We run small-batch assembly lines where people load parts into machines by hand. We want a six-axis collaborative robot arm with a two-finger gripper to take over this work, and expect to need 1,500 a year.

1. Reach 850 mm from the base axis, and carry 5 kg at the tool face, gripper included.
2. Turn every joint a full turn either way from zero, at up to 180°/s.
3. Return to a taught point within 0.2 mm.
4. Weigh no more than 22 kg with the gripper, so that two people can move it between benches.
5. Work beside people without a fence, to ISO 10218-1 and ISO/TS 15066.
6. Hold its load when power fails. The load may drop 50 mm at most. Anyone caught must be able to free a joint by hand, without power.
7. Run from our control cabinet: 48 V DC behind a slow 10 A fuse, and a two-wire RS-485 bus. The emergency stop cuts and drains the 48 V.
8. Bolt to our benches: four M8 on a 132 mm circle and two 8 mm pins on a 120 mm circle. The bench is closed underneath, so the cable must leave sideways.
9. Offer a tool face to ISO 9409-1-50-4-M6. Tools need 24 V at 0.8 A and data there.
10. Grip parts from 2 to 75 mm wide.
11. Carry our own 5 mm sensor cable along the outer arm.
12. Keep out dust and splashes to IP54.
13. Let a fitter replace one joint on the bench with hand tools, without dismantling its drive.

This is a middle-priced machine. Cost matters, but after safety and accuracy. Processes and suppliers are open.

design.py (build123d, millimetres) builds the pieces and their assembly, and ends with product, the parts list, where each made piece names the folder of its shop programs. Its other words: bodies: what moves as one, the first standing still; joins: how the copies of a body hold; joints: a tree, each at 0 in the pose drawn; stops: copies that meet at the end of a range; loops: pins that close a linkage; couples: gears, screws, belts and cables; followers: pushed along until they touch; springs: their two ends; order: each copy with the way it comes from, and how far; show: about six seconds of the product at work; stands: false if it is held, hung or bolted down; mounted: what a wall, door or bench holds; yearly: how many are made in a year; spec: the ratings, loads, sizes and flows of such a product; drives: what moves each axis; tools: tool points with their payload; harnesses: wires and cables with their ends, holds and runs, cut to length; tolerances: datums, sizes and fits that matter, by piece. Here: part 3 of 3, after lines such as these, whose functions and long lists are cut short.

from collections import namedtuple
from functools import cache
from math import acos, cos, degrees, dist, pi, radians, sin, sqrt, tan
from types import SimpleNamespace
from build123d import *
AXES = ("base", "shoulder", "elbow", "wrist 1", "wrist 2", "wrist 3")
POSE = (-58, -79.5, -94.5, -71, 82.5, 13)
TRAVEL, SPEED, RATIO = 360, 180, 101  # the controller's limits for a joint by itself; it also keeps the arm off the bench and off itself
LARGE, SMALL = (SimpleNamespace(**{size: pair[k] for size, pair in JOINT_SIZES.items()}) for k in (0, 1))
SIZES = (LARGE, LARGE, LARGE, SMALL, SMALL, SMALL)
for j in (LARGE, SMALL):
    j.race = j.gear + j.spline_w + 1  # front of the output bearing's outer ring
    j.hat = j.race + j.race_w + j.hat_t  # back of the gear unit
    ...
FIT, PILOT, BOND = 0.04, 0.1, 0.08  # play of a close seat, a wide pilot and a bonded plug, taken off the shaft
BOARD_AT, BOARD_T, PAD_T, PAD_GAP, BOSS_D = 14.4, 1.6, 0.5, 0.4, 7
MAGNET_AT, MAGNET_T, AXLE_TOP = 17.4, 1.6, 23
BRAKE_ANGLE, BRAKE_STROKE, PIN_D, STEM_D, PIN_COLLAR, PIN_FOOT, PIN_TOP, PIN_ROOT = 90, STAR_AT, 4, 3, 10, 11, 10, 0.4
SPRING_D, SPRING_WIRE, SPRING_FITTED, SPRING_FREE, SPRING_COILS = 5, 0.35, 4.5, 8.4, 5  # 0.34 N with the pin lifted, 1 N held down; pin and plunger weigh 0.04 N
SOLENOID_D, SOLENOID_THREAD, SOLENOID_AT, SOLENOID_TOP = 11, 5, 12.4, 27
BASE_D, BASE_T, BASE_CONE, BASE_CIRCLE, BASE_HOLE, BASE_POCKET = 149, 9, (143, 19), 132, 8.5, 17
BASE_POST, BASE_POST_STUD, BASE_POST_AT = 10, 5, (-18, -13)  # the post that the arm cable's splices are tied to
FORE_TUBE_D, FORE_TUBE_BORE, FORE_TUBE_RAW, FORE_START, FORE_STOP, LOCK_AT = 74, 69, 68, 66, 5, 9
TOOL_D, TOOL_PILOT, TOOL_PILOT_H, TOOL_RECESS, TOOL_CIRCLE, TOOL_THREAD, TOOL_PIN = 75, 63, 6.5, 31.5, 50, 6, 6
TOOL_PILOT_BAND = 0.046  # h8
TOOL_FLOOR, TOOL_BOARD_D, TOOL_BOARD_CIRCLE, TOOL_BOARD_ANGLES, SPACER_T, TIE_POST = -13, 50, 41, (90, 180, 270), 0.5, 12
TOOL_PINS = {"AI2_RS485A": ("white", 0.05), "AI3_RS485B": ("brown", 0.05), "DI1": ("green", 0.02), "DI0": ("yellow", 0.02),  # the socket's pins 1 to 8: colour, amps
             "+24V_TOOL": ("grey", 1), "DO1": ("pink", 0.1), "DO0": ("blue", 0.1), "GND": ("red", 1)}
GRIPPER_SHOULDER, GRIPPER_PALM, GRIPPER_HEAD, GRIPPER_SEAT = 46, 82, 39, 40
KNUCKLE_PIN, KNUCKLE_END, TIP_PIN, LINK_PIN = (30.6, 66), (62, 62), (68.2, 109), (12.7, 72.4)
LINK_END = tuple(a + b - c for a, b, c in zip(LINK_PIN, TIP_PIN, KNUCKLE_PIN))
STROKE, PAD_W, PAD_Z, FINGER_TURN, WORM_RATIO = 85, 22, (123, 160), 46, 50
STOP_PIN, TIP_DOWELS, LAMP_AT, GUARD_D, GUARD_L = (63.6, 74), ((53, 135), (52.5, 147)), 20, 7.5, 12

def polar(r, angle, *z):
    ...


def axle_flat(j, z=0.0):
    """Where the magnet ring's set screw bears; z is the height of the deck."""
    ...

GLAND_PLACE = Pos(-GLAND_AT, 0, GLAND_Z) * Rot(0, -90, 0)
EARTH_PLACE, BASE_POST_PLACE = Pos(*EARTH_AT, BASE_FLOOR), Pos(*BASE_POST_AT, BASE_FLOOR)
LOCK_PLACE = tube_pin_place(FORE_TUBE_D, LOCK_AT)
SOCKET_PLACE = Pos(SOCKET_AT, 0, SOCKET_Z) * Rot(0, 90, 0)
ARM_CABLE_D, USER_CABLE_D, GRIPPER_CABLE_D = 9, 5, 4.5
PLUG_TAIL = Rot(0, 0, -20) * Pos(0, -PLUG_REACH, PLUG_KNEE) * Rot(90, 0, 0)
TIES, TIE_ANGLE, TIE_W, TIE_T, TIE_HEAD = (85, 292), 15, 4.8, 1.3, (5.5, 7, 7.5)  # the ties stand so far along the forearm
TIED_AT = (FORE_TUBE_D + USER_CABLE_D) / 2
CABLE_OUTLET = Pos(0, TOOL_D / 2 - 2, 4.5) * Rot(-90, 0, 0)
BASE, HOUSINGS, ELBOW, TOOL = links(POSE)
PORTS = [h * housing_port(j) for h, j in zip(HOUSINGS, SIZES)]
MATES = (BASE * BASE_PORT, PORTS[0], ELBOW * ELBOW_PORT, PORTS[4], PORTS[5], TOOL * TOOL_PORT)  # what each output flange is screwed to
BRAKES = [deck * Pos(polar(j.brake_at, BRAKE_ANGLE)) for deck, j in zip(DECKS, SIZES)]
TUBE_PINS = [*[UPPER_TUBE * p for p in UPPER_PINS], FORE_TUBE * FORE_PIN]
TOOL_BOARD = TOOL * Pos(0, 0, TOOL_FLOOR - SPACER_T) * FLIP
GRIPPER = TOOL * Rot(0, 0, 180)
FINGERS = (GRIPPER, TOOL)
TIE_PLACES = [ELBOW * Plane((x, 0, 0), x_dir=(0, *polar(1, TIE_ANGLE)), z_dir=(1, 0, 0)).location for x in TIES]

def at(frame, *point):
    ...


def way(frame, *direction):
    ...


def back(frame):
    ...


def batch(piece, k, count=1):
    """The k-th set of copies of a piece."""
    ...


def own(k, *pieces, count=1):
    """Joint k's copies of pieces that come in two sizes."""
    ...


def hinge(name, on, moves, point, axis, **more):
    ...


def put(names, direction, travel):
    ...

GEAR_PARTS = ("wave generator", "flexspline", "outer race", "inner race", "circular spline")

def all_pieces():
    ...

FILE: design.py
LINKS = ("base", "link 1", "link 2", "link 3", "link 4", "link 5", "link 6")
HOUSED, DRIVEN = (1, 2, 2, 3, 4, 5), (0, 1, 3, 4, 5, 6)  # the link that carries each joint's housing, and its output
bodies = {name: [] for name in LINKS}
joins, joints, stops, loops, couples, followers, springs, drives = [], [], [], [], [], [], [], []


def pillars(k):
    return batch("Short pillar", k, 2) + batch("Long pillar", k, 2) if k < 3 else batch("Short pillar", k - 1, 3)


def cap_screws(k):
    return batch("Cap screw", k, 4) if k < 3 else batch("Cap screw", k + 1, 3)


def coupling_screws(k):
    return own(k, "coupling screw", count=len(SIZES[k].coupling_angles))


for k, (name, j, h) in enumerate(zip(AXES, SIZES, HOUSINGS)):
    housed, motor, brake, pusher, axis = LINKS[HOUSED[k]], name + " rotor", name + " brake", name + " plunger", way(h) if k < 3 else back(h)
    pin, spring, solenoid, plunger, magnet_screw, stator_pin = (f"{piece}-{k + 1}" for piece in ("Brake pin", "Brake spring", "Solenoid", "Plunger", "Hub screw", "Stator pin"))
    bodies[housed] += [*own(k, "housing", "stator", "winding", "front outer ring", "rear outer ring", "wave washer", "bearing plate", "flexspline", "outer race", "lip seal", "slide ring", "flat ring",
                            "cooling plate", "axle outer ring", "thermal pad", "drive board", "gasket", "cap"),
                       *own(k, "gear screw", count=j.gear_screws), *batch("Plate screw", k, 4), *pillars(k), *cap_screws(k), solenoid, spring, stator_pin]
    bodies[LINKS[DRIVEN[k]]] += [*own(k, "inner race", "circular spline", "output flange", "axle", "axle liner", "axle inner ring", "magnet ring", "alignment screw"),
                                 *own(k, "spline screw", count=j.spline_screws), *coupling_screws(k), magnet_screw]
    bodies[motor] = [*own(k, "motor shaft", "rotor", "rotor spacer", "front inner ring", "rear inner ring", "wave generator", "brake star", "encoder disc"), *own(k, "wave screw", count=4),
                     *own(k, "inner seal", "clutch spacer", "disc spring", "clutch nut"), *own(k, "clutch washer", count=2)]  # the star slips only when it stops a running joint
    bodies |= {brake: [pin], pusher: [plunger]}
    joins += [[*own(k, a, b), how] for a, b, how in (
        ("stator", "housing", "glue"), ("rotor", "motor shaft", "glue"), ("axle", "output flange", "glue"), ("front outer ring", "bearing plate", "glue"),
        ("thermal pad", "cooling plate", "glue"), ("gasket", "housing", "glue"), ("front inner ring", "motor shaft", "press"), ("rear inner ring", "motor shaft", "press"),
        ("axle outer ring", "cooling plate", "glue"), ("encoder disc", "clutch nut", "glue"), ("inner seal", "wave generator", "press"), ("axle liner", "axle", "stake"),
        ("lip seal", "housing", "press"), ("flat ring", "slide ring", "press"))]  # the flat ring holds by its stretch, and the two rings float between the links
    joins += [[stator_pin, *own(k, "housing"), "press"]]
    joints += [hinge(name, LINKS[k], LINKS[k + 1], at(h, 0, 0, j.race + j.race_w / 2), axis, range=[-TRAVEL - POSE[k], TRAVEL - POSE[k]]),
               hinge(motor, housed, motor, at(h), axis),
               *[{"name": body, "type": "slide", "on": housed, "moves": body, "at": at(BRAKES[k]), "axis": way(h), "range": [0, BRAKE_STROKE]} for body in (brake, pusher)]]
    followers += [{"joint": pusher, "between": [plunger, pin], "toward": -1}]  # the coil pushes it onto the pin, and the pin's spring lifts it back
    stops += [{"joint": brake, "at": 0, "between": [pin, *own(k, "housing")]}, {"joint": brake, "at": BRAKE_STROKE, "between": [pin, solenoid]}]
    springs += [{"copy": spring, "from": [housed, at(BRAKES[k], 0, 0, -SPRING_FITTED)], "to": [brake, at(BRAKES[k])]}]
    couples += [{"follows": motor, "drive": name, "ratio": RATIO if DRIVEN[k] > HOUSED[k] else -RATIO, "between": own(k, "wave generator", "circular spline" if DRIVEN[k] > HOUSED[k] else "flexspline"), "unit": True}]
    drives += [{"joint": name, "by": own(k, "stator", "rotor"), "rated": j.rated, "peak": j.peak, "speed": SPEED, "brake": True}]

bodies["base"] += ["Base plate-1", "Gland-1", "Base post-1"]
bodies["link 2"] += ["Upper arm tube-1", "Tube pin-1", "Tube pin-2", *batch("Upper arm flange", 0, 2), *batch("Upper arm screw", 0, 20), "Large alignment screw-4", "Large alignment screw-5"]
bodies["link 3"] += [*batch("Cable tie", 0, 2), "Elbow piece-1", "Forearm tube-1", "Forearm flange-1", "Tube pin-3", "Lock screw-1", "Small slide ring-4", "Small flat ring-4", "Small alignment screw-4", *batch("Small coupling screw", 3, 8)]
bodies["link 6"] += ["Tool flange-1", "Tool socket-1", "Tool plug-1", "Tool board-1", *batch("Board washer", 0, 3), *batch("Board screw", 0, 2), "Tie post-1", "Tool dowel-1", "Gripper adapter-1",
                     *batch("Adapter screw", 0, 4), *batch("Gripper screw", 0, 4), "Gripper body-1", "Gripper motor-1", "Palm pad-1", "Gripper lamp-1", "Cable guard-1"]
bodies["worm"] = ["Gripper worm-1"]
joins += [["Upper arm tube-1", "Upper arm flange-1", "glue"], ["Upper arm tube-1", "Upper arm flange-2", "glue"], ["Forearm tube-1", "Elbow piece-1", "glue"],
          ["Forearm tube-1", "Forearm flange-1", "glue"], ["Small flat ring-4", "Small slide ring-4", "press"], ["Tool dowel-1", "Gripper adapter-1", "press"]]  # the dowel's shank is m6 in H7, and shut in
joins += [[pin, piece, "press"] for pin, *pair in (("Tube pin-1", "Upper arm tube-1", "Upper arm flange-1"), ("Tube pin-2", "Upper arm tube-1", "Upper arm flange-2"),
                                                   ("Tube pin-3", "Forearm tube-1", "Elbow piece-1")) for piece in pair]
joins += [[tie, "Forearm tube-1", "tie"] for tie in batch("Cable tie", 0, 2)]
joints += [hinge("worm", "link 6", "worm", at(GRIPPER, 0, 0, GRIPPER_SHOULDER), way(GRIPPER))]
gripper = ["Gripper body-1", "Gripper motor-1", "Gripper worm-1", "Palm pad-1", "Gripper lamp-1"]
for k, (side, f) in enumerate(zip(("right", "left"), FINGERS)):
    knuckle, finger, link, tip, pad, stop = (f"{piece}-{k + 1}" for piece in ("Knuckle", "Outer finger", "Inner link", "Fingertip", "Finger pad", "Finger stop pin"))
    pins, stubs, link_pin, dowels, axis = batch("Finger pin", k, 3), batch("Link stub pin", k, 2), f"Link pin-{k + 1}", batch("Fingertip dowel", k, 2), way(f, 1, 0, 0)
    gripper += [knuckle, finger, link, tip, pad, stop, *pins, *stubs, link_pin, *dowels]
    # The parallel grip only: the sprung joint at the knuckle's end, by which a finger wraps round a part, stays on its stop
    bodies["link 6"] += [pins[0], *stubs]
    bodies |= {side + " finger": [knuckle, finger, stop, *pins[1:]], side + " link": [link], side + " tip": [tip, pad, link_pin, *dowels]}
    joints += [hinge(side + " finger", "link 6", side + " finger", at(f, 0, *KNUCKLE_PIN), axis, range=[0, FINGER_TURN]),
               hinge(side + " link", "link 6", side + " link", at(f, 0, *LINK_PIN), axis), hinge(side + " tip", side + " finger", side + " tip", at(f, 0, *TIP_PIN), axis)]
    loops += [{"between": [side + " link", side + " tip"], "at": at(f, 0, *LINK_END), "axis": axis}]
couples += [{"follows": "worm", "drive": "right finger", "ratio": WORM_RATIO, "between": ["Gripper worm-1", "Knuckle-1"], "unit": True},
            {"follows": "left finger", "drive": "worm", "ratio": 1 / WORM_RATIO, "between": ["Knuckle-2", "Gripper worm-1"], "unit": True}]
drives += [{"joint": "right finger", "by": ["Gripper motor-1", "Gripper worm-1"], "rated": 10, "peak": 25, "speed": 80, "brake": True}]  # no brake: its worm locks itself


def joint_steps(k):
    """A joint is built aside: motor and gear from the output end, then brake and board from the cap end."""
    j, up, down = SIZES[k], way(HOUSINGS[k]), back(HOUSINGS[k])
    shaft, flange, cooler = (f"{AXES[k]} {group}" for group in ("shaft", "flange", "cooler"))
    lower, upper = own(k, "clutch washer", count=2)
    clutch = [*own(k, "clutch spacer", "disc spring"), lower, *own(k, "brake star"), upper, *own(k, "clutch nut", "encoder disc")]
    return [{"group": shaft, "steps": [{"put": own(k, "motor shaft")}, put(own(k, "front inner ring", "front outer ring"), up, 60), put(own(k, "rotor spacer"), up, 55), put(own(k, "rotor"), up, 50),
                                       put(own(k, "rear inner ring", "rear outer ring"), up, 25)]},
            {"group": cooler, "steps": [{"put": own(k, "cooling plate")}, put(own(k, "axle inner ring", "axle outer ring"), down, 20)]},
            {"group": flange, "steps": [{"put": own(k, "output flange")}, put(own(k, "axle"), up, 15)]},
            {"put": own(k, "housing")}, put(batch("Stator pin", k), way(PORTS[k]), 30), put(own(k, "stator", "winding"), down, 70),
            put(own(k, "wave washer"), down, 80), put(["@" + shaft], down, 90), put(own(k, "bearing plate"), down, 45),
            put(own(k, *GEAR_PARTS), down, 40), put(own(k, "gear screw", count=j.gear_screws), down, 50), put(own(k, "wave screw", count=4), down, 20),
            put(own(k, "inner seal"), down, 10), put(own(k, "lip seal"), down, 15), put(own(k, "slide ring"), down, 10), put(["@" + flange], down, 105), put(own(k, "spline screw", count=j.spline_screws), down, 40),
            put(batch("Brake spring", k), up, 60), put(batch("Brake pin", k), up, 65), *[put([name], up, 60) for name in clutch],
            put(["@" + cooler], up, 50), put(batch("Plate screw", k, 4), up, 55), put(batch("Solenoid", k) + batch("Plunger", k), up, 45),
            put(own(k, "thermal pad"), up, 40), put(own(k, "drive board"), up, 40), put(pillars(k), up, 45), put(own(k, "magnet ring"), up, 35),
            put(batch("Hub screw", k), way(HOUSINGS[k] * axle_flat(j)), 8), put(own(k, "axle liner"), up, 110)]


def twisted_on(group, port, j, side):
    """A keyhole coupling: over the screw heads, then a twist to the stop. side is 1 if the group has the keyholes, -1 if it has the screws."""
    # The screws stand loose for the twist, and are then tightened from the side with an open spanner
    return put(["@" + group], way(port, 0, 0, side), 25) | {"turn": {"at": at(port), "axis": way(port), "angle": -side * j.twist}}


def sealed(port, screw, flat_ring):
    return [put([screw], way(port, 1, 0, 0), 20), {"put": [flat_ring], "in_place": "opened"}]  # the endless ring waits stretched on the housing, and is drawn into its gap


def coupled(k, group, side):
    return [twisted_on(group, MATES[k], SIZES[k], side), *sealed(MATES[k], *own(k, "alignment screw", "flat ring"))]


def flange_screws(k):
    """They come in beside the tube, then go along it."""
    port = PORTS[k + 1]
    return [{"put": [name], "path": [way(port, 0, 0, 15), way(port, *polar(30, a, 0))]} for name, a in zip(batch("Upper arm screw", k, 10), LARGE.coupling_angles)]


def joint_group(k, screws=()):
    return {"group": AXES[k] + " joint", "steps": joint_steps(k) + [put(screws, way(PORTS[k]), 15)] * bool(screws)}


order = [
    {"put": ["Base plate-1"]}, put(["Gland-1"], way(BASE * GLAND_PLACE), 30), put(["Earth screw-1", "Base post-1"], way(BASE), 25), put(coupling_screws(0), way(BASE), 15),
    joint_group(0, coupling_screws(1)), *coupled(0, "base joint", 1), joint_group(1), *coupled(1, "shoulder joint", 1),
    {"group": "upper arm", "steps": [{"put": ["Upper arm flange-1"]}, put(["Upper arm tube-1"], way(PORTS[1]), 30), put(["Upper arm flange-2"], way(PORTS[1]), 30),
                                     put(batch("Tube pin", 0, 2), way(TUBE_PINS[0]), 10)]},
    put(["@upper arm"], way(PORTS[1]), 15), put(["Large alignment screw-4"], way(PORTS[1], 1, 0, 0), 20), *flange_screws(0),
    joint_group(2), put(["@elbow joint"], back(PORTS[2]), 15), put(["Large alignment screw-5"], way(PORTS[2], 1, 0, 0), 20), *flange_screws(1),
    {"group": "forearm", "steps": [{"put": ["Elbow piece-1"]}, put(coupling_screws(2), way(MATES[2]), 15), put(["Forearm tube-1"], back(PORTS[3]), 30), put(["Tube pin-3"], way(TUBE_PINS[2]), 10),
                                   {"group": "forearm end", "steps": [{"put": ["Forearm flange-1"]}, put(["Small slide ring-4"], way(PORTS[3]), 40)]},
                                   put(["@forearm end"], back(PORTS[3]), 40), put(["Lock screw-1"], way(PORTS[3] * LOCK_PLACE), 12),
                                   joint_group(3, batch("Small coupling screw", 3, 8)),  # its wires drop down the tube, and are fetched from the open elbow piece
                                   twisted_on("wrist 1 joint", PORTS[3], SMALL, -1), *sealed(PORTS[3], "Small alignment screw-4", "Small flat ring-4")]},
    *coupled(2, "forearm", -1),
    joint_group(4, coupling_screws(3)), *coupled(3, "wrist 2 joint", -1), joint_group(5, coupling_screws(4)), *coupled(4, "wrist 3 joint", -1),
    {"group": "tool flange", "steps": [{"put": ["Tool flange-1"]}, put(batch("Board washer", 0, 3), back(TOOL), 25), put(["Tool board-1"], back(TOOL), 25),
                                       put([*batch("Board screw", 0, 2), "Tie post-1"], back(TOOL), 30), put(["Tool socket-1"], way(TOOL, 1, 0, 0), 12), put(coupling_screws(5), back(TOOL), 15)]},
    *coupled(5, "tool flange", -1),
    *[put(names, way(h), 55) for k, h in enumerate(HOUSINGS) for names in (own(k, "gasket"), own(k, "cap"), cap_screws(k))],
    {"group": "adapter", "steps": [{"put": ["Gripper adapter-1", "Cable guard-1"]}, put(["Tool dowel-1"], back(TOOL), 12)]}, put(["@adapter"], way(TOOL), 12),
    put(batch("Adapter screw", 0, 4), way(TOOL), 20), put(gripper, way(TOOL), 10), put(batch("Gripper screw", 0, 4), way(TOOL), 45),
    put(["Tool plug-1"], way(TOOL * SOCKET_PLACE), 12), {"put": batch("Cable tie", 0, 2), "in_place": "tied"},
]

# Supply rails
#   48 V, 10 A (12.5 A peak): from the control box, behind a slow 10 A fuse, by the arm cable and then from board to board, in eight AWG26 a pole as far as the elbow.
#   48 V, 4.5 A (8 A peak): four wires a pole in forearm and wrist, behind the slow 5 A fuse in its holder at J7 of the elbow's board.
#   Earth: the arm cable's green-yellow core, on a screw of its own in the base plate. The cable's screen is earthed in the control box.
#   12 V, 0.6 A: a step-down converter on each drive board, for its gate driver and its logic. It runs only above 35 V.
#   5 V, 0.2 A: a second step-down converter, from 12 V, for the output encoder; from it 3.3 V for controller, bus and motor encoder.
#   24 V, 1 A and 3.3 V: two step-down converters on the tool board, for the tool socket and the board's controller. The 24 V is switched, limited to 1.3 A and fused.
# Emergency stop: the drives slow the arm, and the control box then cuts the 48 V and drains the rail through its braking resistor, which lies on the arm's side of the cut.
#   Under 35 V the controllers lose their supply, and every brake falls in. A suppressor diode on each drive board takes the spikes.
# Consumers
#   six motors: the bridge on the joint's own board, J5, by the motor's three leads
#   six brakes: 48 V and a pulsed low-side switch on the joint's own board, J6, by the solenoid's two leads
#   twelve encoders: their sensors are soldered to the drive boards, and report over the RS-485 bus
#   tool inputs and outputs: tool board J3, by the socket's eight leads
#   gripper: its own driver, by its cable from the tool socket: 24 V on pins 5 and 8, and Modbus RTU from the tool board's second RS-485 transceiver on pins 1 and 2
# A joint twists its wires by a whole turn each way, along 106 mm (large) or 88 mm (small) of liner: 3400 and 4100 degrees a metre, which only fine wires bear.
# They are tied untwisted with the joint at zero
FEEDS = (("AWG26", 10), ("AWG26", 10), ("AWG26", 9.5), ("AWG26", 4.5), ("AWG28", 3.2), ("AWG28", 2), ("AWG28", 0.7))  # into each board in turn
WIRE_SETS = ((205, 230), (262, 252), (455, 450), (670, 645), (197, 190), (197, 190), (162, 158))  # power and bus into each board in turn, from tie to tie
TAILS = {"Large": dict(J1=30, J2=24, J3=30, J4=25, J7=32), "Small": dict(J1=29, J2=20, J3=32, J4=50), "Tool": dict(J1=33, J2=16)}  # from a tie to each plug
POWER, BUS, THREADED = 0, 1, {"fitted_in_place": True}


def board_end(k, ref):
    return {"board": own(k, "drive board")[0], "ref": ref} | ({"keyed": "either socket of a pair will do: they are in parallel"} if ref < "J5" else {})


def tie_on(post, place, turn, off, rise=35):
    """A cable tie round a pillar and the bundle, which climbs past it on the side toward the joint's axis."""
    return {"tie": post, "at": at(place, -off, 0, 0), "along": way(place, 0, turn * cos(radians(rise)), sin(radians(rise)))}


def wire_end(k, side, line):
    """One end of a joint's power wires or bus pair: its plug, its tie, and its way from there down the hollow axle or out through the side port."""
    j, h = SIZES[k], HOUSINGS[k]
    (angle, heights, turn), r = j.ties[side], j.pillar_circle / 2
    post = dict(zip((a for a, _ in sorted(j.pillars, key=lambda p: p[1])), pillars(k)))[angle]
    if side == "axle":
        ref, lane = ("J7" if AXES[k] == "elbow" else "J1", "J2")[line], polar((-0.15, 0.28)[line] * j.axle_bore, angle + 55 * turn)
        points = [polar(0.6 * r, angle - (40, 22)[line] * turn, j.loop - 2 - 3 * line), *[(*lane, z) for z in (j.deck + AXLE_TOP, 0, j.wave, j.face - 4)]]
    else:
        ref, gap = ("J3", "J4")[line], j.cooler_flat + j.barrel_d / 28
        points = [(gap, r / 7 + 5 * line, j.deck + BOARD_AT), ((gap + j.port) / 2 - 2, r / 10 + 4 * line, 6), (j.port - 6, 2 * line, 0)]
    return SimpleNamespace(plug=board_end(k, ref), tail=TAILS[j.name][ref], points=[at(h, *p) for p in points],
                           tie=tie_on(post, h * Rot(0, 0, angle) * Pos(r, 0, heights[line]), turn, 3.8 if line == BUS else 5 if j is LARGE and ref != "J7" else 4.3))


def tool_end(line):
    ref, place = ("J1", "J2")[line], TOOL_BOARD * Rot(0, 0, TOOL_BOARD_ANGLES[2]) * Pos(TOOL_BOARD_CIRCLE / 2, 0, TIE_POST - 4 * line)
    return SimpleNamespace(plug={"board": "Tool board-1", "ref": ref}, tail=TAILS["Tool"][ref], points=[], tie=tie_on("Tie post-1", place, -1, (4.5, 3.8)[line], 20 * line))


def power_wires(k, a, b, spliced=False):
    """Into board k: 48 V on a plug's odd pins, and ground on its even ones."""
    (size, amps), count = FEEDS[k], (LARGE if k < 3 else SMALL).strands
    poles = (("+48V_WRIST>+48V" if k == 3 else "+48V", "red"), ("GND", "black")) * count
    return [[net, f"{a}.{(n % 2 if spliced else n) + 1}", f"{b}.{n + 1}", f"{size} PTFE flex {colour}", round(amps / count, 2)] for n, (net, colour) in enumerate(poles)]


def bus_wires(k, a, b, pins=(1, 2)):
    return [[net, f"{a}.{pin}", f"{b}.{n}", f"{FEEDS[k][0]} PTFE flex {colour}", 0.05] for n, (pin, net, colour) in enumerate(zip(pins, ("BUS_A", "BUS_B"), ("white", "blue")), 1)]


def lead(name, after, length, start, points, end, wires, **run):
    return {"name": name, "after": after, "ends": {"a": start, "b": end}, "runs": [{"via": ["a", length, *points, "b"], **run}], "wires": wires}


def wire_set(k, line):
    """The braided power wires, or the twisted bus pair, from board k to the next. A set is plugged and tied by a port on the bench, and hangs out of it.
    Its free end goes through the open link or the straight axle while the coupling is offered up, and then gets its housing."""
    a = wire_end(k, "port" if k < 2 else "axle", line)
    b = tool_end(line) if k == 5 else wire_end(k + 1, "port" if k else "axle", line)
    free, closed = b if k < 2 else a, {"after": "@" + ("shoulder joint", "elbow joint", "forearm", "wrist 2 joint", "wrist 3 joint", "tool flange")[k]}
    free.plug |= closed | THREADED
    free.tie |= closed
    bend = [at(ELBOW, x, 4 * line, z) for x, z in ((12, 15), (FORE_START, 0))] * (k == 2)
    return {"name": AXES[k] + (" wire set", " bus pair")[line], "after": "Tie post-1" if k == 5 else own(k + (k > 1), "axle liner")[0],
            "ends": {"a": a.plug, "b": b.plug}, "holds": {"tie a": a.tie, "tie b": b.tie},
            "runs": [{"via": ["tie a", WIRE_SETS[k + 1][line], *a.points, *bend, *b.points[::-1], "tie b"], "cover": ("braid", "twisted")[line]},
                     *[{"via": [f"tie {name}", end.tail, name]} | ({"cover": "twisted"} if line == BUS else {}) for name, end in (("a", a), ("b", b))]],
            "wires": (power_wires, bus_wires)[line](k + 1, "a", "b")}


INLET, MOUNTED, GLAND = [wire_end(0, "axle", line) for line in (POWER, BUS)], {"after": "@base joint"}, BASE * GLAND_PLACE
harnesses = [{
    "name": "Arm cable", "after": "Base post-1",  # its jacket ends in the base plate; its bus pair goes on to the plug, and its two power cores are spliced to fine wires
    "ends": {"box": {"by": "open", "at": at(GLAND, 0, 0, 70), "out": back(GLAND)}, "strip": {"by": "strip", "at": at(GLAND, 0, 0, -10), "along": back(GLAND)},
             "splice": {"by": "splice", "at": at(BASE * BASE_POST_PLACE, -10, 5, BASE_POST / 2), "along": back(GLAND)},
             "power": INLET[POWER].plug | MOUNTED | THREADED, "bus": INLET[BUS].plug | MOUNTED | THREADED,
             "earth": {"on": "Earth screw-1", "by": "ring M3", "at": at(BASE * EARTH_PLACE), "out": way(BASE, -1, 0, 0), "row": way(BASE)}},
    "holds": {"gland": {"by": "Gland-1", "at": at(GLAND, 0, 0, 10), "along": back(GLAND)}, "power tie": INLET[POWER].tie | MOUNTED, "bus tie": INLET[BUS].tie | MOUNTED,
              "post": {"tie": "Base post-1", "at": at(BASE * BASE_POST_PLACE, 0, 5, BASE_POST / 2), "along": back(GLAND)}},
    "runs": [["box", 60, "gland", 20, "strip"], ["strip", 48, "earth"], ["strip", 22, "splice", 10, "post"],
             {"via": ["post", WIRE_SETS[0][POWER], *INLET[POWER].points[::-1], "power tie"], "cover": "braid"}, ["power tie", INLET[POWER].tail, "power"],
             {"via": ["strip", WIRE_SETS[0][BUS], *INLET[BUS].points[::-1], "bus tie", INLET[BUS].tail, "bus"], "cover": "twisted"}],
    "cables": [{"kind": "3xAWG16 + 2xAWG26 twisted-pair screened cable", "d": ARM_CABLE_D, "from": "box", "to": "strip",
                "cores": [["+48V", "1", "1", "red AWG16", FEEDS[0][1]], ["GND", "2", "2", "black AWG16", FEEDS[0][1]], ["BUS_A", "3", "3", "white AWG26", 0.05], ["BUS_B", "4", "4", "blue AWG26", 0.05],
                          ["PE", "5", "5", "green-yellow AWG16"]]}],
    "wires": [["+48V", "strip.1", "splice.1", "AWG16 PTFE flex red", FEEDS[0][1]], ["GND", "strip.2", "splice.2", "AWG16 PTFE flex black", FEEDS[0][1]],
              *power_wires(0, "splice", "power", spliced=True), *bus_wires(0, "strip", "bus", (3, 4)), ["PE", "strip.5", "earth.1", "AWG16 PTFE flex green-yellow"]],
}]
for k, (name, j, h) in enumerate(zip(AXES, SIZES, HOUSINGS)):
    # The solenoid stops at any angle. Its leads are drawn on the side away from their socket, and so reach it from every other.
    fitted, away = own(k, "magnet ring")[0], (Vector(polar(j.brake_at, BRAKE_ANGLE)) - Vector(j.plugs["J6"])).normalized() * (SOLENOID_D / 2 - 1.8)
    motor = {"on": own(k, "winding")[0], "by": "lead", "at": at(h, j.lead_at, 0, j.stack[1] + j.end_turn), "out": way(h * Rot(0, 20, 0)), "row": way(h, 0, 1, 0)}
    coil = {"on": f"Solenoid-{k + 1}", "by": "lead", "at": at(BRAKES[k], away.X, away.Y, SOLENOID_TOP), "out": way(h)}
    motor_way = [at(h, j.stator_d / 2 + j.motor_wall, -1, j.window[2] + 1), at(h, j.cooler_flat + 5, -j.board_d / 10, j.deck - 1),
                 at(h, j.cooler_flat + 2, -j.board_d / 8, j.deck + MAGNET_AT), at(h, j.board_d / 5, -j.board_d / 4.5, j.loop - 1 - 9 * (j is LARGE))]
    harnesses += [wire_set(k, POWER), wire_set(k, BUS),
                  lead(name + " motor", fitted, j.leads[0], motor, motor_way, board_end(k, "J5") | ({"out": way(h, 0, 1, 0)} if j is LARGE else THREADED),
                       [[net, f"a.{n}", f"b.{j.phases.index(net) + 1}", f"{j.lead} PTFE {colour}", j.amps] for n, (net, colour) in enumerate(zip("UVW", ("red", "white", "black")), 1)], cover="sleeve"),
                  lead(name + " brake", fitted, j.leads[1], coil, [at(BRAKES[k], 0, -SOLENOID_D / 2 - 2, SOLENOID_TOP + 9)], board_end(k, "J6"),
                       [[net, f"a.{n}", f"b.{n}", "AWG28 PTFE yellow", 0.1] for n, net in enumerate(("+48V", "BRAKE"), 1)])]
harnesses += [lead("tool socket", "Tool socket-1", 26, {"on": "Tool socket-1", "by": "lead", "at": at(TOOL * SOCKET_PLACE, 0, 0, -6), "out": back(TOOL * SOCKET_PLACE)}, [],
                   {"board": "Tool board-1", "ref": "J3"} | THREADED,
                   [[net, f"a.{n}", f"b.{n}", "AWG26 PTFE " + colour, amps] for n, (net, (colour, amps)) in enumerate(TOOL_PINS.items(), 1)])]
harnesses += [{
    "name": "Gripper cable",
    "ends": {"gripper": {"on": "Cable guard-1", "by": "lead", "at": at(GRIPPER * CABLE_OUTLET, 0, 0, GUARD_L), "out": way(GRIPPER * CABLE_OUTLET)},
             "plug": {"on": "Tool socket-1", "drawn": "Tool plug-1", "by": "M8 8", "at": at(TOOL * SOCKET_PLACE * PLUG_TAIL), "out": way(TOOL * SOCKET_PLACE * PLUG_TAIL)}},
    "runs": [{"via": ["gripper", 118, "plug"], "cover": "grey spiral"}],
    "cables": [{"kind": "2x2x0.14 twisted-pair cable", "d": GRIPPER_CABLE_D, "from": "plug", "to": "gripper",
                "cores": [[net, str(n), str(n), colour, amps] for n, (net, (colour, amps)) in enumerate(TOOL_PINS.items(), 1) if n in (1, 2, 5, 8)]}],
}, {
    "name": "User's cable",  # no part of the arm's circuit, and built as far as it lies on forearm and elbow
    "ends": {"wrist": {"by": "open", "body": "link 3", "at": at(TIE_PLACES[1], TIED_AT + 4, 0, 120), "out": back(TIE_PLACES[1])},
             "elbow": {"by": "open", "body": "link 3", "at": at(ELBOW, -62, -20, 50), "out": way(ELBOW, 0, 1, 0)}},
    "holds": {name: {"by": tie, "at": at(place, TIED_AT, 0, 0), "along": back(place)} for name, tie, place in zip(("rear tie", "front tie"), batch("Cable tie", 0, 2), TIE_PLACES)},
    "runs": [["wrist", 120, "front tie", TIES[1] - TIES[0], "rear tie", 208, at(ELBOW, 0, 58, 35), at(ELBOW, -50, 36, 48), "elbow"]],
    "cables": [{"kind": "4x0.25 robot cable", "d": USER_CABLE_D, "from": "wrist", "to": "elbow"}],
}]

LOWERED = {"shoulder": -27, "elbow": -10.5, "wrist 1": 12.5, "wrist 2": 7.5}
RAISED = {"shoulder": -4, "elbow": 15, "wrist 1": -36, "wrist 2": -60}
CYCLE = ((LOWERED | {"base": 30}, 1), ({"right finger": 26}, 0.4), (RAISED | {"base": -15, "wrist 3": 170}, 1.5),
         (LOWERED | {"base": -60, "wrist 3": 90}, 1.4), ({"right finger": 0}, 0.4), (dict.fromkeys(AXES, 0), 1.3))

# The limits of ISO 9409-1: pilot 63 h8, which is drawn a close seat's play under its size; recess and pin hole H7
TOOL_FITS = [{"at": [(TOOL_PILOT - FIT) / 2, 0, -TOOL_PILOT_H / 2], "size": [round(FIT - TOOL_PILOT_BAND, 3), FIT]},
             *[{"at": [d / 2, 0, -TOOL_PILOT_H / 2], "size": "H7"} for d in (TOOL_RECESS, TOOL_CIRCLE)]]

product = {
    "name": "UR5 six-axis collaborative robot arm with two-finger gripper",
    "yearly": 1500,
    "pieces": all_pieces(), "bodies": bodies, "joins": joins, "joints": joints, "stops": stops, "loops": loops, "couples": couples, "followers": followers,
    "springs": springs, "drives": drives, "harnesses": harnesses, "order": order,
    "tools": [{"on": "Gripper body-1", "at": at(TOOL, 0, 0, sum(PAD_Z) / 2), "payload_kg": 5}],  # between the pads; in service the gripper's 0.9 kg counts toward the 5, which is the drives' reserve
    "show": [{"move": move, "seconds": seconds} for move, seconds in CYCLE],
    "stands": False, "mounted": ["Base plate-1"], "tolerances": {"Tool flange": {"features": TOOL_FITS}},
    "spec": {"grams": 18400 + 900, "volts": 48, "watts": 200, "ip": 54, "mates": [["Base plate-1", f"PCD {BASE_CIRCLE}"], ["Tool flange-1", f"PCD {TOOL_CIRCLE}"]]},
}
